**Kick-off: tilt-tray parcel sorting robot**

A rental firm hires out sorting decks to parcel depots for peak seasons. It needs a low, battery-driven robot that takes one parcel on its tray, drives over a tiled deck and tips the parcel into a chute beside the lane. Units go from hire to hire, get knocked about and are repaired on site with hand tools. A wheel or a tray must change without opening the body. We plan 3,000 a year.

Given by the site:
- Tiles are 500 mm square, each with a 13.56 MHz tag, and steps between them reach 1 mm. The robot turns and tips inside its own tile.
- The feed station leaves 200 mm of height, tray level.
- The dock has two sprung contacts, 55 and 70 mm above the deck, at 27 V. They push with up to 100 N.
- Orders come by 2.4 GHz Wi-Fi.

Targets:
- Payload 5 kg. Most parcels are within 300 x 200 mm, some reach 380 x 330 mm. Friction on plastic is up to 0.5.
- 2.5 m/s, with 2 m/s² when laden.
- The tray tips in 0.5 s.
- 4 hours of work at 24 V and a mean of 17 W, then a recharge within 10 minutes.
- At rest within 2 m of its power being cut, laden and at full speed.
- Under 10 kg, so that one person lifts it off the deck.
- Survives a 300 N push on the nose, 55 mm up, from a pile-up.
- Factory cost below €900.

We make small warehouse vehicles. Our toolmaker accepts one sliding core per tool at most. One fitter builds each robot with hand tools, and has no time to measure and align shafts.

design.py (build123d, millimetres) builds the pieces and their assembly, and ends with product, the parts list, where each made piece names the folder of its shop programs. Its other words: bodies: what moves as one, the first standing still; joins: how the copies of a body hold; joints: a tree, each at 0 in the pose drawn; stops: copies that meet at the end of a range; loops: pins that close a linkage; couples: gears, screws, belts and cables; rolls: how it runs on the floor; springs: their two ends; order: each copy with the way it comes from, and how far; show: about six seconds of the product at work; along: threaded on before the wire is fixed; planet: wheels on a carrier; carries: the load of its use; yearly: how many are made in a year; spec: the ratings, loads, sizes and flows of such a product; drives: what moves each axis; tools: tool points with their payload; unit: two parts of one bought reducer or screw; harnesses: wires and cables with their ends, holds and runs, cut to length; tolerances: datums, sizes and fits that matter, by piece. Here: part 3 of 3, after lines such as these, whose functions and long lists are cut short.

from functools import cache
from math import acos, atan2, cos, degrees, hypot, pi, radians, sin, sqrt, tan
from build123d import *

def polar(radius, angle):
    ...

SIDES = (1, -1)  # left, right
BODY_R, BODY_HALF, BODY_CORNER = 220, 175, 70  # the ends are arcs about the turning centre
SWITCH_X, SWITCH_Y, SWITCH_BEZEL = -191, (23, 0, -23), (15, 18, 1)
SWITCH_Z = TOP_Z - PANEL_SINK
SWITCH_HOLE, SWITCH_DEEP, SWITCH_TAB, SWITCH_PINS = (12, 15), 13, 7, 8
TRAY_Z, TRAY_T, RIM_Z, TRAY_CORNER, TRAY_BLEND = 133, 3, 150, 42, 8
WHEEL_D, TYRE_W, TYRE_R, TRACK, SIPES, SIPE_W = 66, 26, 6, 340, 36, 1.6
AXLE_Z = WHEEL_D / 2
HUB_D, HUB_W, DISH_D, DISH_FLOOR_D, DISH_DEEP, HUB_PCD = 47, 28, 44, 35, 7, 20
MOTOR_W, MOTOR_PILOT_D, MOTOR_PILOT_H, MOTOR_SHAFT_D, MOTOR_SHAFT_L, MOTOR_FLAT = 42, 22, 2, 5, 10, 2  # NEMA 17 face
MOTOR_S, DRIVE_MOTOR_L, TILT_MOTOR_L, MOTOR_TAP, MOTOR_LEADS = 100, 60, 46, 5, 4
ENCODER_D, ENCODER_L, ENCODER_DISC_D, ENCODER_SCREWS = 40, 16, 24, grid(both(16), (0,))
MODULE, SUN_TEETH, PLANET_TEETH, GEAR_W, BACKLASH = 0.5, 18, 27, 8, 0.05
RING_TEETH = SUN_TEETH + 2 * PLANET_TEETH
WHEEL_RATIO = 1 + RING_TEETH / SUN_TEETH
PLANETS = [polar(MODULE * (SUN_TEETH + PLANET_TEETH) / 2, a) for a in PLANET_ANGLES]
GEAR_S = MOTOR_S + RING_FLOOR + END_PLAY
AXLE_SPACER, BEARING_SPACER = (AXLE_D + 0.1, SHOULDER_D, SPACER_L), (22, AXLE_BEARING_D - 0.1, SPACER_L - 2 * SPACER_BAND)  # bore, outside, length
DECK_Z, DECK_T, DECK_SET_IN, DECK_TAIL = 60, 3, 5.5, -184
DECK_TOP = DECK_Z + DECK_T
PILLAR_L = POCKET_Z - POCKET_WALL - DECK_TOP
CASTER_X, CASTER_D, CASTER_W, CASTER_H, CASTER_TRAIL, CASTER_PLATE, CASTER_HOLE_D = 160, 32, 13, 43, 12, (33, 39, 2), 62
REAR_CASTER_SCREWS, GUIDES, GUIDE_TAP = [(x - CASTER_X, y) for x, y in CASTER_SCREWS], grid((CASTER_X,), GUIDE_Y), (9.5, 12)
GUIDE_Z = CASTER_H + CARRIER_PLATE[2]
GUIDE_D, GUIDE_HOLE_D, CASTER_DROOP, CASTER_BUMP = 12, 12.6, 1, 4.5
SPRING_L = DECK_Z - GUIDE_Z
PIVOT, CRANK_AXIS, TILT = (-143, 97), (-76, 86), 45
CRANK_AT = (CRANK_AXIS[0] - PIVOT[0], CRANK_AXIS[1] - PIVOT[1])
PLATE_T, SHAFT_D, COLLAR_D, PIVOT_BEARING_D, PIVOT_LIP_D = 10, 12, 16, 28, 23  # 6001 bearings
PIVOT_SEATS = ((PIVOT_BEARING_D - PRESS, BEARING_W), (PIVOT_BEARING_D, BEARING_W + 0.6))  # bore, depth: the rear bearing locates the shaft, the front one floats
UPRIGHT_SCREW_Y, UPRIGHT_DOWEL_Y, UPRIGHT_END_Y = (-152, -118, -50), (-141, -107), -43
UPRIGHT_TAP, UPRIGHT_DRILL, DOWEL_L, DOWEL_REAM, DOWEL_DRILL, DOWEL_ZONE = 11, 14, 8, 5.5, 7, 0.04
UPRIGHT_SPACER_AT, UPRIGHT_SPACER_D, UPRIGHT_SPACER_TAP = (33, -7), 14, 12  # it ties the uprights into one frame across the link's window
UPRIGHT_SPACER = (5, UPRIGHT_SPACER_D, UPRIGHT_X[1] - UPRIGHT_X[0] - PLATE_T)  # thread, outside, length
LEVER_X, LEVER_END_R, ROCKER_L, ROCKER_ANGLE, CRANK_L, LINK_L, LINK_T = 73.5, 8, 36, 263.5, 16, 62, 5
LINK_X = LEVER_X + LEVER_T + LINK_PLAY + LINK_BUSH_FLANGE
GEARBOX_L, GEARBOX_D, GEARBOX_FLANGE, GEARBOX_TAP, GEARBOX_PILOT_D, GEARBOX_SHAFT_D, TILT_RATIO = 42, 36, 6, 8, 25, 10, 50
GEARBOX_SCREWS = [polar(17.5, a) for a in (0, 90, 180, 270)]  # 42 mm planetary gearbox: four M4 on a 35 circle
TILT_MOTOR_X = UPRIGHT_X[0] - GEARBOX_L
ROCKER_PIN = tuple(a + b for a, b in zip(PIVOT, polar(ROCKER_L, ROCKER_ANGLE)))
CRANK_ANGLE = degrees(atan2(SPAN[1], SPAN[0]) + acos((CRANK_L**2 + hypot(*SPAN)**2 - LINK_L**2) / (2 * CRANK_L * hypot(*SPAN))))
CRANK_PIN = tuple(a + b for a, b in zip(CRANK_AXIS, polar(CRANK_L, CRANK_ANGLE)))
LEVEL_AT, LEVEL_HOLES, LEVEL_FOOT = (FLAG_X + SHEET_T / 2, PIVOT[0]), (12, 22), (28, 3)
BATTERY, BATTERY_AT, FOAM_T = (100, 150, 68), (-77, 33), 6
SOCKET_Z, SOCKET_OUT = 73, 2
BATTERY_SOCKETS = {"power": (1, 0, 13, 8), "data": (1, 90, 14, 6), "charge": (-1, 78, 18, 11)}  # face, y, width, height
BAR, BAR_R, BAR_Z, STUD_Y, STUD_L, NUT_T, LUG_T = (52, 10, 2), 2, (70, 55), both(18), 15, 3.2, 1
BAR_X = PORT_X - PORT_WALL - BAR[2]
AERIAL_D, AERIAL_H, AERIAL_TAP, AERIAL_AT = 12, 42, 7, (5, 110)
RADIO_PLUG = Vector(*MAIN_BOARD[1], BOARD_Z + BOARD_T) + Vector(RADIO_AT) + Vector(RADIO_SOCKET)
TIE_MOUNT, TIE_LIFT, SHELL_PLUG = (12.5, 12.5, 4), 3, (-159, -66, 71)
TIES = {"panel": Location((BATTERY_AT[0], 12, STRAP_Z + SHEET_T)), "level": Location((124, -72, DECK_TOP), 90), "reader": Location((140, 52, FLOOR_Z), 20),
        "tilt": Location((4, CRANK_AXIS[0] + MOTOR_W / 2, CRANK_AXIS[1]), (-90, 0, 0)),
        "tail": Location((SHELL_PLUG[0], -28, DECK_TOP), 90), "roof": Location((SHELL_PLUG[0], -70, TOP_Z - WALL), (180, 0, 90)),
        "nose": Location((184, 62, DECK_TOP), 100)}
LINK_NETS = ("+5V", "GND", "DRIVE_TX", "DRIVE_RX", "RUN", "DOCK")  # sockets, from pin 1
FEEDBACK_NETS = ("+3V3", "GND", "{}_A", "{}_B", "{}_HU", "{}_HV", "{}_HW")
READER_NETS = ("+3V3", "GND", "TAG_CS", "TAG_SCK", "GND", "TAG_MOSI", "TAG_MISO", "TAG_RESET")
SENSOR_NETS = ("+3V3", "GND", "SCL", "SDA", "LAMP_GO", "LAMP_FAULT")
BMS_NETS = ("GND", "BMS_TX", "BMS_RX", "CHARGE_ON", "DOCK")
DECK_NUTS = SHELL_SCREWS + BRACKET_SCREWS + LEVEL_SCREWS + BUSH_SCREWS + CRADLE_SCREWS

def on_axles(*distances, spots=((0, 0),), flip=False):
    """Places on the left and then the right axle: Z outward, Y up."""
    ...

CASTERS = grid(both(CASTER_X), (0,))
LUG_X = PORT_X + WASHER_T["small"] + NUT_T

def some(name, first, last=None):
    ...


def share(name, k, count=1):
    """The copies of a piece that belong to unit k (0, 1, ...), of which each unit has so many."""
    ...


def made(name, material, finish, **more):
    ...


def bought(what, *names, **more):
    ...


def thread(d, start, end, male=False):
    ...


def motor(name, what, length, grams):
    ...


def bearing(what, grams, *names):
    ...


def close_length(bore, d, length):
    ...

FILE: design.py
def from_inner_face(k):
    """An upright's dowels are placed from the face that the spacer meets, whatever the plate's thickness."""
    foot = DECK_TOP - PIVOT[1]
    return {"datums": [(CRANK_AT[0], foot, PLATE_T / 2), (UPRIGHT_SPACER_AT[0], 0, (1 - k) * PLATE_T), (PIVOT_SEATS[k][0] / 2, 0, PLATE_T / 2)],
            "features": [{"at": (y - PIVOT[0], foot + DOWEL_REAM / 2, PLATE_T / 2), "size": "H7", "position": DOWEL_ZONE} for y in UPRIGHT_DOWEL_Y]}


def put(names, way=None, travel=30, **more):
    return {"put": [names] if isinstance(names, str) else names, **({"from": way, "travel": travel} if way else {}), **more}


def group(name, *steps):
    return {"group": name, "steps": list(steps)}


def hinge(name, on, at, axis, moves=None, **more):
    return {"name": name, "type": "hinge", "on": on, "moves": moves or name, "at": at, "axis": axis, **more}


def joined(names, to, how):
    return [[a, b, how] for a, b in zip(names, [to] * len(names) if isinstance(to, str) else to)]


ABOVE, BELOW, AHEAD, BEHIND, LEFT, RIGHT = (0, 0, 1), (0, 0, -1), (1, 0, 0), (-1, 0, 0), (0, 1, 0), (0, -1, 0)
HANDS, ENDS = ("left", "right"), ("front", "rear")
YELLOW, BLACK = "#f2b632 plastic", "#141414 plastic"
CRANK_KEY_WAY = (0, *polar(-1, CRANK_ANGLE))
GEARBOX = "planetary gearbox 42 mm 50:1, 5 N m rated, 10 N m peak, keyed shaft 10 x 46"
CASTER = "swivel castor 32 mm with plate, polyurethane wheel on sealed ball bearings, 20 kg"
ENCODER = "kit encoder 1000 lines with commutation tracks and push-on hub, 3.3 V"


def encoder_steps(k, behind):
    return [put(share("Encoder", k) + share("Encoder disc", k), behind), put(share("Encoder screw", k, 2), behind)]


def drive_steps(k):
    hand, out, inward = HANDS[k], (0, SIDES[k], 0), (0, -SIDES[k], 0)
    rings = list(zip(share("Axle bearing outer", k, 2), share("Axle bearing inner", k, 2)))
    between, outside = share("Axle spacer", k, 2)
    return [
        group(f"{hand} motor", put(share("Drive motor stator", k) + share("Drive motor rotor", k)), put(share("Sun gear", k), out), *encoder_steps(k, inward)),
        group(f"{hand} axle", put(share("Axle", k)), put(share("Planet pin", k, 3), inward)),
        group(f"{hand} drive", put(share("Drive housing", k)), put(share("Dowel", k, 2), ABOVE),
              put(list(rings[1]), inward, 45), put(share("Bearing spacer", k) + [between], inward, 45), put(list(rings[0]), inward), put(share("Circlip", k), inward),
              put(f"@{hand} axle", inward, 70), put(outside, out), put(share("Key 3 mm", k), (-SIDES[k], 0, 0)), put(share("Wheel flange", k), out),
              put(share("End washer", k), out), put(share("End screw", k), out),
              put(share("Planet gear", k, 3), inward), put(share("Ring gear", k), inward), put(f"@{hand} motor", inward), put(share("Drive motor screw", k, 4), out, 60)),  # the gears are greased first
        group(f"{hand} wheel", put(share("Wheel hub", k)), put(share("Tyre", k), in_place="poured")),  # injected onto the primed hub
    ]


# Supplies:  BAT+  24 V 8 A   battery, through its BMS, the 10 A fuse and the main switch; the current loops hold the three motors' sum to 10 A
#            VM    24 V 6.6 A (the tray tips at standstill) through the soft-start transistor Q2 and the 16 A relay K1
#            AUX   24 V 1 A   fuse F2 or DOCK, each through a diode; for the relay and, through 2.2 ohm that damp the switch-on, the regulators
#            +12V  0.1 A      gate drive;  +5V 1 A  level sensor, main board;  +3V3 0.3 A  on each controller board, also for encoders, reader, range sensor
#                             and Wi-Fi module (0.5 A on the main board while it sends)
#            CHG   27 V 23 A  charge bars; the BMS switches their plus, and keeps them dead until CHARGE_ON
#            DOCK  27 V 0.5 A fused in the battery, from the bars' side of that switch: the dock starts the controllers of a flat robot, and they give CHARGE_ON
# Stop: the stop switch, or the main board's RUN falling, disables the bridges and opens Q2 and K1. K1's back contact lays VM on a 1.8 ohm resistor, which
#       brakes all three motors without power: the laden robot stops from 2.5 m/s in 1.8 m, and a raised tray sinks slowly
#       The switch under the tray holds the robot still for service. The emergency buttons are at the deck's stations and gates, and withdraw the fleet's
#       run permit: then, or after 0.3 s without it, the Wi-Fi module and the controller each drop RUN
# Left and right motor (3.3 A, 5.8 A peak), tilt motor (2.2 A, 4.1 A peak): bridges U2, U3, U4 of the drive board, each with a shunt, plugs J4, J6, J8; their encoders: J5, J7, J9
# Level sensor: drive board J11.  Stop and mode switch: J3.  Tag reader, range sensor with lamps, BMS: main board J2 to J4.  Aerial: the socket of its Wi-Fi module A1
SIGNAL_COLOURS = ("red", "black", "white", "green", "yellow", "blue", "brown", "grey")


def plug(board, ref, **more):
    return {"board": f"{board} board-1", "ref": ref, **more}


def lead(copy, at, out, row, pitch):
    return {"on": copy, "by": "lead", "at": at, "out": out, "row": row, "pitch": pitch}


def battery_plug(socket, by):
    face, y, _, _ = BATTERY_SOCKETS[socket]
    return {"on": "Battery-1", "by": by, "at": (BATTERY_AT[0] + face * (BATTERY[0] / 2 + SOCKET_OUT), y, SOCKET_Z), "out": (face, 0, 0), "row": LEFT}


def tie(name):
    place = TIES[name] * Pos(0, 0, TIE_MOUNT[2] + TIE_LIFT)
    return {"tie": f"Tie mount-{list(TIES).index(name) + 1}", "at": tuple(place.position), "along": tuple(place.x_axis.direction)}


def signals(nets, amps=0.3):
    return [(net, f"AWG26 {colour}", amps if net[0] == "+" or net in ("GND", "DOCK") else 0.02) for net, colour in zip(nets, SIGNAL_COLOURS)]


def phases(m):
    return [(f"{m}_{phase}", f"0.75 mm2 silicone {colour}", 2.2 if m == "T" else 3.3) for phase, colour in zip("UVW", ("yellow", "green", "blue"))]


def feedback(m):
    return signals([net.format(m) for net in FEEDBACK_NETS], 0.06)


def pin_to_pin(a, b, wires):
    return [[net, f"{a}.{pin}", f"{b}.{pin}", size, amps] for pin, (net, size, amps) in enumerate(wires, 1)]


def straight(name, after, a, b, wires, way, cover=None, **holds):
    run = ["a", *way, "b"]
    return {"name": name, "after": after, "ends": {"a": a, "b": b}, "holds": holds, "runs": [{"via": run, "cover": cover} if cover else run], "wires": pin_to_pin("a", "b", wires)}


def drive_leads(k, motor_plug, motor_way, encoder_plug, encoder_way):
    name, side, tail = HANDS[k].title(), SIDES[k], MOTOR_S - DRIVE_MOTOR_L
    stator = lead(f"Drive motor stator-{k + 1}", (0, side * (tail + MOTOR_LEADS), AXLE_Z + MOTOR_W / 2), ABOVE, AHEAD, 2.4)
    encoder = lead(f"Encoder-{k + 1}", (0, side * (tail - ENCODER_L / 2), AXLE_Z + ENCODER_D / 2), ABOVE, AHEAD, 1)
    return [straight(f"{name} motor", "@tilt unit", stator, plug("Drive", motor_plug, **LABELLED), phases(name[0]), motor_way, "twisted"),
            straight(f"{name} encoder", "@tilt unit", encoder, plug("Drive", encoder_plug, **LABELLED), feedback(name[0]), encoder_way, "sleeve")]


PANEL_WIRES = [("FUSED", "power.1", "main.1", "AWG16 silicone red", 8), ("+24V", "power.2", "main.2", "AWG16 silicone orange", 8),
               ("AUX", "signal.1", "stop.1", "AWG22 red", 0.05), ("COIL", "signal.2", "stop.2", "AWG22 yellow", 0.05),
               ("MODE", "signal.3", "mode.1", "AWG22 white", 0.02), ("GND", "signal.4", "mode.2", "AWG22 black", 0.02)]  # one latched plug parts the shell from the chassis
LABELLED, TILT_TAIL = {"keyed": "by its length and a label"}, TILT_MOTOR_X - TILT_MOTOR_L
HARNESSES = [
    straight("Battery power", "Strap screw-1", battery_plug("power", "XT30"), plug("Drive", "J1"),
             [("GND", "AWG16 silicone black", 8), ("BAT+", "AWG16 silicone red", 8)], [75, (-2, -1, 80), (6, -2, 98), (18, -3, 105)]),
    straight("Battery data", "Strap screw-1", battery_plug("data", "JST PH 5"), plug("Main", "J4"), signals(BMS_NETS), [80, (0, 90, 76), (32, 90, 90)], "sleeve"),
    {"name": "Charge", "after": "Block screw-1",
     "ends": {"pack": {**battery_plug("charge", "XT60"), "after": "Strap screw-1"},
              **{pole: {"on": f"Bar stud-{2 * k + 1}", "by": "ring M4", "at": (LUG_X, STUD_Y[0], BAR_Z[k]), "out": (0, *polar(1, 35)), "row": AHEAD}
                 for k, pole in enumerate(("plus", "minus"))}},
     "holds": {"fork": {"at": (-162, 78, SOCKET_Z), "along": AHEAD}},
     "runs": [["pack", 19, "fork"], ["fork", 72, (-192, 52, 83), "plus"], ["fork", 70, (-192, 50, 70), "minus"]],
     "wires": [["CHG-", "pack.1", "minus.1", "AWG12 silicone black", 23], ["CHG+", "pack.2", "plus.1", "AWG12 silicone red", 23]]},
    {"name": "Panel", "after": "Strap screw-1",
     "ends": {"power": plug("Drive", "J2"), "signal": plug("Drive", "J3"),
              "shell": {"by": "Mini-Fit 2x3", "at": SHELL_PLUG, "out": LEFT, "row": AHEAD, "mates": "Switches.chassis"}},
     "holds": {"front": {"at": (-10, 20, 98), "along": AHEAD}, "tie": tie("panel"), "tail": tie("tail")},
     "runs": [["power", 50, (18, 24, 101), "front"], ["signal", 60, (20, 38, 95), "front"], {"via": ["front", 70, "tie", 115, (-125, 12, 96), (-154, 0, 78), "tail"], "cover": "braid"},
              ["tail", 28, "shell"]],
     "wires": [[net, board, f"shell.{pin}", size, amps] for pin, (net, board, _, size, amps) in enumerate(PANEL_WIRES, 1)]},
    {"name": "Switches", "after": "Tie mount-6",
     "ends": {"chassis": {"by": "Mini-Fit 2x3", "at": SHELL_PLUG, "out": RIGHT, "row": AHEAD, "mates": "Panel.shell", "after": "@shell"},
              **{name.lower(): {"on": f"{name} switch-1", "by": "flag 4.8", "at": (SWITCH_X, y, SWITCH_Z - SWITCH_DEEP - SWITCH_TAB), "out": AHEAD, "row": LEFT, "pitch": SWITCH_PINS}
                 for name, y in zip(("Main", "Stop", "Mode"), SWITCH_Y)}},
     "holds": {"tie": tie("roof")},
     "runs": [["main", 112, (-156, 12, 98), "tie"], ["stop", 87, (-160, -10, 100), "tie"], ["mode", 63, (-163, -33, 100), "tie"],
              {"via": ["tie", 150, (-142, -102, 100), (-122, -126, 86), (-150, -104, 73), "chassis"], "cover": "braid"}],
     "wires": [[net, f"chassis.{pin}", switch, size, amps] for pin, (net, _, switch, size, amps) in enumerate(PANEL_WIRES, 1)]},
    *drive_leads(0, "J4", [125, (2, 46, 78), (22, 58, 98), (62, 55, 103)], "J5", [95, (3, 35, 72), (18, 52, 85), (42, 56, 91)]),
    *drive_leads(1, "J6", [110, (5, -42, 73), (26, -38, 95), (54, -33, 103)], "J7", [80, (2, -33, 74), (18, -32, 88), (36, -32, 91)]),
    {"name": "Tilt motor", "after": "@tilt unit",
     "ends": {"motor": lead("Tilt motor stator-1", (TILT_TAIL + MOTOR_LEADS, CRANK_AXIS[0] + MOTOR_W / 2, CRANK_AXIS[1]), LEFT, ABOVE, 2.4),
              "encoder": lead("Encoder-3", (TILT_TAIL - ENCODER_L / 2, CRANK_AXIS[0] + ENCODER_D / 2, CRANK_AXIS[1]), LEFT, ABOVE, 1),
              "power": plug("Drive", "J8", **LABELLED), "signal": plug("Drive", "J9", **LABELLED)},
     "holds": {"tie": tie("tilt")},
     "runs": [["motor", 37, (-18, -45, 86), "tie"], ["encoder", 55, (-32, -46, 93), (-16, -44, 93), "tie"],
              {"via": ["tie", 125, (34, -48, 93), (64, -44, 103), (100, -36, 103), "power"], "cover": "twisted"},
              {"via": ["tie", 100, (34, -44, 86), (62, -39, 93), (80, -35, 92), "signal"], "cover": "sleeve"}],
     "wires": pin_to_pin("motor", "power", phases("T")) + pin_to_pin("encoder", "signal", feedback("T"))},
    straight("Level sensor", "@tilt unit", lead("Level sensor-1", (LEVEL_AT[0], LEVEL_AT[1] + LEVEL_FOOT[0], DECK_TOP + LEVEL_FOOT[1] / 2), LEFT, AHEAD, 1), plug("Drive", "J11"),
             signals(("+5V", "LEVEL", "GND"), 0.03), [50, "tie", 60, (126, -53, 79), (127, -42, 90)], tie=tie("level")),
    straight("Board link", "@tilt unit", plug("Drive", "J10"), plug("Main", "J1"), signals(LINK_NETS, 0.4), [41, (103, 64, 92)]),
    straight("Tag reader", "Reader screw-1", plug("Reader", "J1"), plug("Main", "J2", after="@chassis"), signals(READER_NETS, 0.1),
             [55, (110, 46, 37), "tie", 140, (156, 66, 34), (156, 72, 62), (150, 88, 86), (134, 106, 92)], "sleeve", tie=tie("reader")),
    straight("Range sensor", "@sensor head", plug("Sensor", "J1"), plug("Main", "J3"), signals(SENSOR_NETS, 0.05),
             [52, (190, 32, 78), "tie", 98, (172, 90, 74), (146, 98, 92), (130, 93, 96)], "sleeve", tie=tie("nose")),
    {"name": "Aerial", "after": "@sensor head",
     "ends": {"aerial": {"on": "Aerial-1", "by": "lead", "at": (AERIAL_AT[0], AERIAL_AT[1] + AERIAL_D / 2, DECK_TOP + 8), "out": LEFT},
              "radio": {"on": "Main board-1", "by": "U.FL", "at": tuple(RADIO_PLUG), "out": ABOVE, "exit": BEHIND}},
     "runs": [["aerial", 80, (9, 134, 72), (24, 137, 74), (40, 122, 76), "radio"]], "cables": [{"kind": "coax", "d": 1.13, "from": "aerial", "to": "radio"}]},
]

product = {
    "name": "Tilt-tray parcel sorting robot",
    "yearly": 3000,
    "pieces": {
        **made("Tub", "PC-ABS", BLACK), **made("Shell", "PC-ABS", YELLOW), **made("Tray", "ABS", YELLOW), **made("Window", "PC", "#0a0a0c plastic"),  # the window is smoked and passes infrared
        **made("Tray pad", "rubber NR", "black rubber"), **made("Tyre", "TPU", "black rubber"), **made("Wheel hub", "aluminium 6061-T6", "aluminium"),
        **made("Chassis plate", "aluminium 5052-H32", "black anodised"), **made("Drive housing", "aluminium A380", "aluminium"),
        **made("Ring gear", "sintered steel", "steel"), **made("Planet gear", "sintered steel", "steel"), **made("Sun gear", "alloy steel 42CrMo4", "steel"),
        **made("Axle", "steel C45", "blackened steel"), **made("Wheel flange", "aluminium 7075-T6", "aluminium"),
        **made("Axle spacer", "aluminium 6061-T6", "aluminium"), **made("Bearing spacer", "aluminium 6061-T6", "aluminium"),
        **made("Caster carrier", "mild steel S235", "zinc steel"), **made("Guide post", "hardened shaft steel", "steel"), **made("Guide bush", "bronze CuSn8", "brass"), **made("Caster spring", "spring steel", "steel"),
        **made("Tray carrier", "aluminium 6061-T6", "black anodised"), **made("Tray bush", "stainless steel 303", "stainless steel"),
        **made("Battery cradle", "aluminium 5052-H32", "aluminium"), **made("Sensor baffle", "rubber EPDM", "black rubber"),
        **made("Rear upright", "aluminium 6061-T6", "aluminium"), **made("Front upright", "aluminium 6061-T6", "aluminium"),
        **made("Upright spacer", "aluminium 6061-T6", "aluminium"),
        **made("Pivot shaft", "steel C45", "blackened steel"), **made("Tray arm", "aluminium 7075-T6", "black anodised"),
        **made("Arm spacer", "aluminium 6061-T6", "aluminium"), **made("Rocker spacer", "aluminium 6061-T6", "aluminium"),
        **made("Rocker", "structural steel S355", "blackened steel"), **made("Crank", "structural steel S355", "blackened steel"),
        **made("Link", "structural steel S355", "blackened steel"), **made("Link pin", "stainless steel 303", "stainless steel"),
        **made("Level flag", "galvanised steel DX51D", "zinc steel"), **made("Battery strap", "galvanised steel DX51D", "zinc steel"),
        **made("Sensor bracket", "galvanised steel DX51D", "zinc steel"), **made("Battery foam", "foam", "dark grey foam"),
        **made("Charge block", "PA6-GF30 V0", BLACK), **made("Charge bar", "copper", "nickel"),
        **made("Drive board", "FR4", "green"), **made("Main board", "FR4", "green"), **made("Reader board", "FR4", "green"), **made("Sensor board", "FR4", "green"),

        **motor("Drive motor", "brushless servo motor 42 mm, 24 V 60 W 3.3 A, 0.15 N m, 4000 rpm", DRIVE_MOTOR_L, (340, 110)),
        **motor("Tilt motor", "brushless servo motor 42 mm, 24 V 40 W 2.2 A, 0.125 N m, 3000 rpm", TILT_MOTOR_L, (260, 75)),
        **bought(ENCODER, "Encoder", finish="black plastic", material="PC", grams=20), **bought(ENCODER, "Encoder disc", finish="aluminium", material="aluminium", grams=3),
        **bought(GEARBOX, "Tilt gearbox case", finish="steel", material="steel", grams=190, threads=[thread(4, (x, y, 0), (x, y, -GEARBOX_TAP)) for x, y in GEARBOX_SCREWS]),
        **bought(GEARBOX, "Tilt gearbox output", finish="steel", material="steel", grams=100), **bought(GEARBOX, "Tilt gearbox pinion", finish="steel", material="steel", grams=4),
        **bought(CASTER, "Caster plate", "Caster fork", finish="zinc steel", material="steel", grams=26), **bought(CASTER, "Caster wheel", finish="grey plastic", material="PA6", grams=12),
        **bought("lithium titanate battery pack 10S 24 V 2.9 Ah with protection board (BMS), thermistor, switched 30 A charge port and fused dock tap", "Battery",
                 finish="#24509c plastic", material="ABS", grams=1700),
        **bought("snap-in latching switch 18 x 15, 30 V DC 10 A", "Main switch", "Mode switch", finish="#3a3632 plastic", material="PA6", grams=4),
        **bought("snap-in latching stop switch 18 x 15, red, normally closed, 30 V DC 10 A", "Stop switch", finish="#7a2a1c plastic", material="PA6", grams=4),
        **bought("slotted optical sensor 5 mm, 5 V, open collector, with lead", "Level sensor", finish="black plastic", material="PBT-GF30", grams=4),
        **bought("stub antenna 2.4 GHz Wi-Fi, 2 dBi, M3 base, with U.FL lead", "Aerial", finish="black plastic", material="ABS", grams=8, threads=[thread(3, (0, 0, 0), (0, 0, AERIAL_TAP))]),
        **bearing("sealed ball bearing 6000-2RS, 10 x 26 x 8", (13, 6), "Axle", "Crank"), **bearing("sealed ball bearing 6001-2RS, 12 x 28 x 8", (15, 7), "Pivot"),
        **bought("FOOT 16x8.5", "Caster buffer"),
        **bought("flanged polymer plain bearing 8 x 10 x 6", "Link bush", finish="dark grey plastic", material="PA6", grams=0.4),
        **bought("circlip DIN 472 26 x 1.2", "Circlip", finish="blackened steel", material="spring steel", grams=1.5, flexible=True), **bought("DIN6799 6", "E-clip"),
        **bought("hardened dowel pin ISO 8734 4 m6 x 14", "Planet pin", finish="steel", material="steel", grams=1.4),
        **bought("parallel key DIN 6885 B 3 x 3 x 8", "Key 3 mm", finish="steel", material="steel C45", grams=0.6),
        **bought("parallel key DIN 6885 B 4 x 4 x 10", "Key 4 mm", finish="steel", material="steel C45", grams=1.3),
        **bought("heavy washer DIN 7349 4.3 x 12 x 1.6", "End washer", "Keeper washer", finish="zinc steel", material="steel", grams=1.2),
        **bought("shaft end washer 4.3 x 16 x 3", "Shaft washer", finish="blackened steel", material="steel", grams=4.4),
        **bought("hexagon spacer M3 x 30, male-female", "Shell pillar", finish="brass", material="brass", grams=6,
                 threads=[thread(3, (0, 0, 0), (0, 0, -6), male=True), thread(3, (0, 0, PILLAR_L), (0, 0, PILLAR_L - 8))]),
        **bought("rubber grommet 22 x 26 x 3", "Grommet", finish="black rubber", material="rubber", grams=2),
        **bought("self-adhesive cable tie mount 12.5 x 12.5", "Tie mount", finish="white plastic", material="ABS", grams=0.3),
        # Screws, pillars and nuts on metal threads are locked by a nylon patch, and the shell screws' washers are captive
        **bought("ISO7089 M3", "Shell washer", finish="blackened steel"),
        **bought("ISO10642 M5x20", "Tray screw", "Spacer screw", finish="blackened steel"), **bought("ISO10642 M3x10", "Hub screw", finish="blackened steel"),
        **bought("ISO4762 M3x8", "Shell screw", "Bush screw", finish="blackened steel"), **bought("ISO4762 M3x10", "Tilt motor screw"), **bought("ISO4762 M3x25", "Drive motor screw"),
        **bought("ISO7380 M3x8", "Board screw", "Sensor screw", "Bracket screw", "Cradle screw", "Aerial screw"), **bought("ISO7380 M3x20", "Encoder screw"),
        **bought("ISO7380 M4x6", "Caster screw"), **bought("ISO7380 M4x16", "Gearbox screw"), **bought("ISO7380 M5x12", "Upright screw"),
        **bought("ISO7380 M4x10", "Chassis screw", "Housing screw", "End screw", "Post screw", "Shaft screw", "Strap screw", "Keeper screw", "Block screw"),
        **bought("ISO4026 M4x5", "Set screw"), **bought("TAPPING 2.9x8", "Reader screw"), **bought("ISO2338 4x8", "Dowel"),
        **bought("INSERT M4x8", "Insert"), **bought("CLINCH M3", "Clinch nut M3"), **bought("CLINCH M4", "Clinch nut M4"),
        **bought("STANDOFF M3x10", "Board standoff"), **bought("STANDOFF M4x20", "Caster standoff"),
        **bought("STUD M4x15", "Bar stud"), **bought("ISO7089 M4", "Bar washer"), **bought("ISO4032 M4", "Bar nut", "Lug nut"),
    },
    "bodies": {
        "frame": ["Chassis plate-1", "Tub-1", "Shell-1"],
        **{f"{hand} wheel": [c for name, count in (("Axle", 1), ("Planet pin", 3), ("Axle bearing inner", 2), ("Axle spacer", 2), ("Key 3 mm", 1), ("Wheel flange", 1),
                                                   ("End washer", 1), ("End screw", 1), ("Wheel hub", 1), ("Tyre", 1), ("Hub screw", 3)) for c in share(name, k, count)]
           for k, hand in enumerate(HANDS)},
        **{f"{hand} rotor": share("Drive motor rotor", k) + share("Sun gear", k) + share("Encoder disc", k) for k, hand in enumerate(HANDS)},
        **{f"planet {n + 1}": share("Planet gear", n) for n in range(6)},
        "tray": ["Pivot shaft-1", "Tray-1", "Tray carrier-1", *some("Tray bush", 1, 4), "Rocker-1", "Rocker spacer-1", "Level flag-1", "Link pin-2", "E-clip-2", *some("Tray screw", 1, 4), *some("Key 4 mm", 1, 3),
                 *(c for name in ("Tray arm", "Arm spacer", "Pivot bearing inner", "Shaft washer", "Shaft screw") for c in some(name, 1, 2))],
        "crank": ["Tilt gearbox output-1", "Crank-1", "Crank bearing inner-1", "Key 3 mm-3", "Set screw-1", "Link pin-1", "E-clip-1"],
        "link": ["Link-1", *some("Link bush", 1, 2)],
        "tilt rotor": ["Tilt motor rotor-1", "Tilt gearbox pinion-1", "Encoder disc-3"],
        "caster carrier": ["Caster carrier-1", "Caster plate-1", *some("Caster screw", 1, 4), *some("Guide post", 1, 2), *some("Post screw", 1, 2),
                           *some("Shaft washer", 3, 4), *some("End screw", 3, 4)],
        **{f"{end} swivel": share("Caster fork", k) for k, end in enumerate(ENDS)},
        **{f"{end} caster": share("Caster wheel", k) for k, end in enumerate(ENDS)},
    },
    "joins": [
        ["Window-1", "Shell-1", "glue"], ["Sensor baffle-1", "Sensor board-1", "glue"], ["Caster buffer-1", "Chassis plate-1", "glue"],
        *joined(some("Tray bush", 1, 4), "Tray carrier-1", "press"),
        *joined([*some("Tray pad", 1, 4), "Main switch-1", "Stop switch-1", "Mode switch-1"], "Shell-1", "snap"),
        *joined(some("Insert", 1, 8), "Tub-1", "press"),  # knurled, and melted in
        *joined(some("Clinch nut M3", 1, len(DECK_NUTS)) + some("Clinch nut M4", 1, 2) + some("Board standoff", 1, 8) + some("Caster standoff", 1, 4), "Chassis plate-1", "press"),
        *joined(some("Grommet", 1, 3), "Chassis plate-1", "snap"),
        *joined(some("Board standoff", 9, 10), "Sensor bracket-1", "press"),
        *joined(some("Tie mount", 1, len(TIES)), ["Battery strap-1", "Chassis plate-1", "Tub-1", "Tilt motor stator-1", "Chassis plate-1", "Shell-1", "Chassis plate-1"], "glue"),
        *joined(some("Battery foam", 1, 3), ["Battery cradle-1", "Battery cradle-1", "Battery strap-1"], "glue"),
        *joined(some("Dowel", 5, 6), "Rear upright-1", "press"), *joined(some("Dowel", 7, 8), "Front upright-1", "press"),
        *(j for k in range(2) for j in (
            *joined(share("Dowel", k, 2), f"Drive housing-{k + 1}", "press"), *joined(share("Planet pin", k, 3), f"Axle-{k + 1}", "press"),
            *joined(share("Bar stud", k, 2), f"Charge bar-{k + 1}", "press"))),
        *joined(some("Tyre", 1, 2), some("Wheel hub", 1, 2), "overmould"),
        *joined(some("Sun gear", 1, 2), some("Drive motor rotor", 1, 2), "glue"),
        ["Tilt gearbox pinion-1", "Tilt motor rotor-1", "press"],  # pinion, encoder hubs and self-clinching parts grip as sold and are drawn size on size
        *joined(some("Encoder disc", 1, 3), [*some("Drive motor rotor", 1, 2), "Tilt motor rotor-1"], "press"),
        *joined(["Pivot bearing outer-1", "Crank bearing outer-1"], ["Rear upright-1", "Front upright-1"], "press"),
        *joined(some("Link pin", 1, 2), ["Crank-1", "Rocker-1"], "press"), *joined(some("Link bush", 1, 2), "Link-1", "press"),
    ],
    "joints": [
        *(hinge(f"{hand} wheel", "frame", (0, side * TRACK / 2, AXLE_Z), LEFT) for hand, side in zip(HANDS, SIDES)),
        *(hinge(f"{hand} rotor", "frame", (0, side * MOTOR_S, AXLE_Z), LEFT) for hand, side in zip(HANDS, SIDES)),
        *(hinge(f"planet {n + 1}", f"{HANDS[n // 3]} wheel", tuple(place.position), LEFT) for n, place in enumerate(on_axles(GEAR_S + GEAR_W / 2, spots=PLANETS))),
        hinge("tilt", "frame", (LINK_X, *PIVOT), AHEAD, "tray", range=[0, TILT]),  # the crank's dead centre at 48 degrees keeps the tray off the shell
        hinge("crank", "frame", (LEVER_X, *CRANK_AXIS), AHEAD),
        hinge("link", "crank", (LINK_X, *CRANK_PIN), AHEAD),
        hinge("tilt rotor", "frame", (TILT_MOTOR_X, *CRANK_AXIS), AHEAD),
        {"name": "caster spring", "type": "slide", "on": "frame", "moves": "caster carrier", "at": (*GUIDES[0], DECK_Z), "axis": ABOVE, "range": [-CASTER_DROOP, CASTER_BUMP]},
        *(hinge(f"{end} swivel", on, (x, 0, CASTER_H), ABOVE) for end, on, (x, _) in zip(ENDS, ("caster carrier", "frame"), CASTERS)),
        *(hinge(f"{end} caster", f"{end} swivel", (x - CASTER_TRAIL, 0, CASTER_D / 2), LEFT) for end, (x, _) in zip(ENDS, CASTERS)),
    ],
    "stops": [{"joint": "tilt", "at": 0, "between": ["Tray-1", "Tray pad-1"]},
              {"joint": "caster spring", "at": -CASTER_DROOP, "between": ["Shaft washer-3", "Guide bush-1"]},
              {"joint": "caster spring", "at": CASTER_BUMP, "between": ["Caster carrier-1", "Caster buffer-1"]}],
    "loops": [{"between": ["link", "tray"], "at": (LINK_X, *ROCKER_PIN), "axis": AHEAD}],
    "couples": [
        *({"follows": f"planet {n + 1}", "drive": f"{HANDS[n // 3]} wheel", "ratio": -RING_TEETH / PLANET_TEETH,
           "between": [f"Planet gear-{n + 1}", f"Ring gear-{n // 3 + 1}"], "planet": True} for n in range(6)),
        *({"follows": f"{hand} rotor", "drive": f"{hand} wheel", "ratio": WHEEL_RATIO, "between": [f"Sun gear-{k + 1}", f"Planet gear-{3 * k + 1}"], "planet": True}
          for k, hand in enumerate(HANDS)),
        {"follows": "tilt rotor", "drive": "crank", "ratio": TILT_RATIO, "between": ["Tilt gearbox pinion-1", "Tilt gearbox output-1"], "unit": True},
    ],
    "springs": [{"copy": f"Caster spring-{k + 1}", "from": ["caster carrier", (*at, GUIDE_Z)], "to": ["frame", (*at, GUIDE_Z + SPRING_L)]} for k, at in enumerate(GUIDES)],
    "rolls": {"along": AHEAD, "wheels": [["left wheel", "Tyre-1"], ["right wheel", "Tyre-2"], ["front caster", "Caster wheel-1"], ["rear caster", "Caster wheel-2"]]},
    # Wheel: 0.15 N m x 5 x 0.95, peak at its bridge's 5.8 A. Tray: 0.125 N m x 50 x 0.8 x 2.25, peak at 4.1 A.
    # The linkage's ratio runs from 3.5 (level) through 2.25 to 5.1: torque is given at the least, speed at the mean
    # The tray's current limit follows that ratio, so that 20 N m are never passed; it closes with 3 N m at most
    "drives": [*({"joint": f"{hand} wheel", "by": share("Drive motor stator", k) + share("Drive motor rotor", k), "rated": 0.7, "peak": 1.2, "speed": 4350} for k, hand in enumerate(HANDS)),
               {"joint": "tilt", "by": ["Tilt motor stator-1", "Tilt motor rotor-1"], "rated": 10, "peak": 20, "speed": 130}],
    "tools": [{"on": "Tray-1", "at": (0, 0, TRAY_Z), "payload_kg": 5}],
    "carries": [{"on": ["Tray-1"], "newtons": 50}],
    "harnesses": HARNESSES,
    "tolerances": {"Axle spacer": close_length(*AXLE_SPACER), "Bearing spacer": close_length(*BEARING_SPACER), "Upright spacer": close_length(*UPRIGHT_SPACER),
                   "Rear upright": from_inner_face(0), "Front upright": from_inner_face(1)},
    "order": [
        *drive_steps(0), *drive_steps(1),
        group("front caster", put("Caster carrier-1"), put(some("Guide post", 1, 2), ABOVE), put(some("Post screw", 1, 2), BELOW),
              put(["Caster plate-1", "Caster fork-1", "Caster wheel-1"], BELOW), put(some("Caster screw", 1, 4), BELOW, 45), put(some("Caster spring", 1, 2), ABOVE, 35)),
        group("gearmotor", put(["Tilt motor stator-1", "Tilt motor rotor-1"]), *encoder_steps(2, BEHIND), put("Tie mount-4", LEFT),
              put(["Tilt gearbox case-1", "Tilt gearbox output-1", "Tilt gearbox pinion-1"], AHEAD), put(some("Tilt motor screw", 1, 4), AHEAD, 55)),
        group("crank", put("Crank-1"), put("Link pin-1", BEHIND)),
        group("rocker", put("Rocker-1"), put("Link pin-2", BEHIND)),
        group("link", put("Link-1"), put(some("Link bush", 1, 2), BEHIND)),
        group("pivot", put("Pivot shaft-1"), put("Key 4 mm-2", LEFT), put("@rocker", BEHIND, 50), put("Rocker spacer-1", BEHIND, 35)),
        group("front upright", put("Front upright-1"), put(some("Dowel", 7, 8), BELOW), put(["Crank bearing outer-1", "Crank bearing inner-1"], AHEAD),
              put("Keeper washer-1", AHEAD), put("Keeper screw-1", AHEAD)),
        group("tilt unit", put("Rear upright-1"), put(some("Dowel", 5, 6), BELOW), put(["Pivot bearing outer-1", "Pivot bearing inner-1"], BEHIND),
              put("@gearmotor", BEHIND), put(some("Gearbox screw", 1, 4), AHEAD), put("Key 3 mm-3", CRANK_KEY_WAY), put("@crank", AHEAD), put("Set screw-1", CRANK_KEY_WAY),
              put("@pivot", AHEAD, 40), put("@link", AHEAD, 40), put(some("E-clip", 1, 2), BELOW, 15), put("Upright spacer-1", AHEAD), put("Spacer screw-1", BEHIND),
              put("@front upright", AHEAD), put(["Pivot bearing outer-2", "Pivot bearing inner-2"], AHEAD),
              put("Spacer screw-2", AHEAD),  # both spacer screws are tightened once the uprights are screwed to the plate
              *(step for k, way in enumerate((BEHIND, AHEAD)) for step in (put(share("Arm spacer", k), way), put(share("Key 4 mm", 2 * k), way), put(share("Tray arm", k), way, 15))),
              put("Level flag-1", AHEAD),
              *(put(share(name, k), way) for k, way in enumerate((BEHIND, AHEAD)) for name in ("Shaft washer", "Shaft screw"))),
        group("sensor head", put("Sensor bracket-1"), put(some("Board standoff", 9, 10), BEHIND), put("Sensor board-1", AHEAD), put(some("Board screw", 9, 10), AHEAD),
              put("Sensor baffle-1", AHEAD)),
        group("chassis", put("Chassis plate-1"),
              put(some("Clinch nut M3", 1, len(DECK_NUTS)) + some("Clinch nut M4", 1, 2) + some("Board standoff", 1, 8), BELOW),
              put(some("Caster standoff", 1, 4), ABOVE), put(some("Grommet", 1, 3), ABOVE), put(["Tie mount-2", "Tie mount-5", "Tie mount-7"], ABOVE), put("Caster buffer-1", BELOW),
              put("Aerial-1", ABOVE), put("Aerial screw-1", BELOW),
              *(step for k, hand in enumerate(HANDS) for step in (put(f"@{hand} drive", BELOW), put(share("Housing screw", k, 4), ABOVE))),
              put(["Caster plate-2", "Caster fork-2", "Caster wheel-2"], BELOW), put(some("Caster screw", 5, 8), BELOW, 45),
              put("@front caster", BELOW, 45), put(some("Guide bush", 1, 2), ABOVE), put(some("Bush screw", 1, 4), ABOVE),  # the posts are greased, and line the bushes up
              put(some("Shaft washer", 3, 4), ABOVE), put(some("End screw", 3, 4), ABOVE),
              put("Battery cradle-1", ABOVE, 60), put(some("Cradle screw", 1, 2), ABOVE), put(some("Battery foam", 1, 2), ABOVE, 70),
              put("Level sensor-1", ABOVE), put(some("Sensor screw", 1, 2), ABOVE),
              put(["Drive board-1", "Main board-1"], ABOVE), put(some("Board screw", 1, 8), ABOVE),
              put("@tilt unit", ABOVE, 40), put(some("Upright screw", 1, 6), BELOW),
              put("@sensor head", ABOVE), put(some("Bracket screw", 1, 2), ABOVE), put(some("Shell pillar", 1, 8), ABOVE)),

        *(group(f"bar {k + 1}", put(share("Charge bar", k)), put(share("Bar stud", k, 2), BEHIND)) for k in range(2)),
        group("charge port", put("Charge block-1"), put("@bar 1", BEHIND), put("@bar 2", BEHIND), put(some("Bar washer", 1, 4), AHEAD), put(some("Bar nut", 1, 4), AHEAD)),
        group("shell", put("Shell-1"), put("Window-1", AHEAD, 60), put([*some("Tray pad", 1, 4), "Main switch-1", "Stop switch-1", "Mode switch-1"], ABOVE), put("Tie mount-6", BELOW, 80)),
        group("tray", put("Tray carrier-1"), put("Tray-1", ABOVE), put(some("Tray bush", 1, 4), ABOVE)),
        group("strap", put("Battery strap-1"), put("Battery foam-3", BELOW, 40), put("Tie mount-1", ABOVE)),
        put("Tub-1"), put(some("Insert", 1, 8), ABOVE), put("Tie mount-3", ABOVE, 70),
        put("Reader board-1", ABOVE, 70), put(some("Reader screw", 1, 4), ABOVE, 70),
        put("@charge port", ABOVE, 50), put(some("Block screw", 1, 2), ABOVE), put(some("Lug nut", 1, 2), AHEAD),
        put("@chassis", ABOVE, 90), put(some("Chassis screw", 1, 6), ABOVE),
        *(step for k, way in enumerate((LEFT, RIGHT)) for step in (put(f"@{HANDS[k]} wheel", way), put(share("Hub screw", k, 3), way))),
        put("Battery-1", ABOVE, 100), put("@strap", ABOVE, 50), put(some("Strap screw", 1, 2), ABOVE),
        put("@shell", ABOVE, 100), put(some("Shell washer", 1, 8), ABOVE, 35), put(some("Shell screw", 1, 8), ABOVE, 35), put("@tray", ABOVE), put(some("Tray screw", 1, 4), ABOVE),
    ],
    "show": [{"move": {"roll": 500}, "seconds": 1.8}, {"move": {"tilt": TILT}, "seconds": 0.9}, {"move": {"tilt": TILT}, "seconds": 0.5},
             {"move": {"tilt": 0}, "seconds": 0.9}, {"move": {"roll": 0}, "seconds": 1.8}],
    "spec": {"size": [2 * BODY_R, TRACK + HUB_W, 180], "grams": 9200,  # the mass is an estimate
             "volts": 24, "watts": 17, "run_hours": 4,  # mean power over a shift
             "loads": [{"joint": "tilt", "newton_metres": 20}, {"on": "Shell-1", "newtons": 300, "way": BEHIND, "at": (BODY_R, 0, 55)},
                       {"on": "Charge bar-1", "newtons": 100, "way": AHEAD, "at": (BAR_X, 0, BAR_Z[0])}]},
}
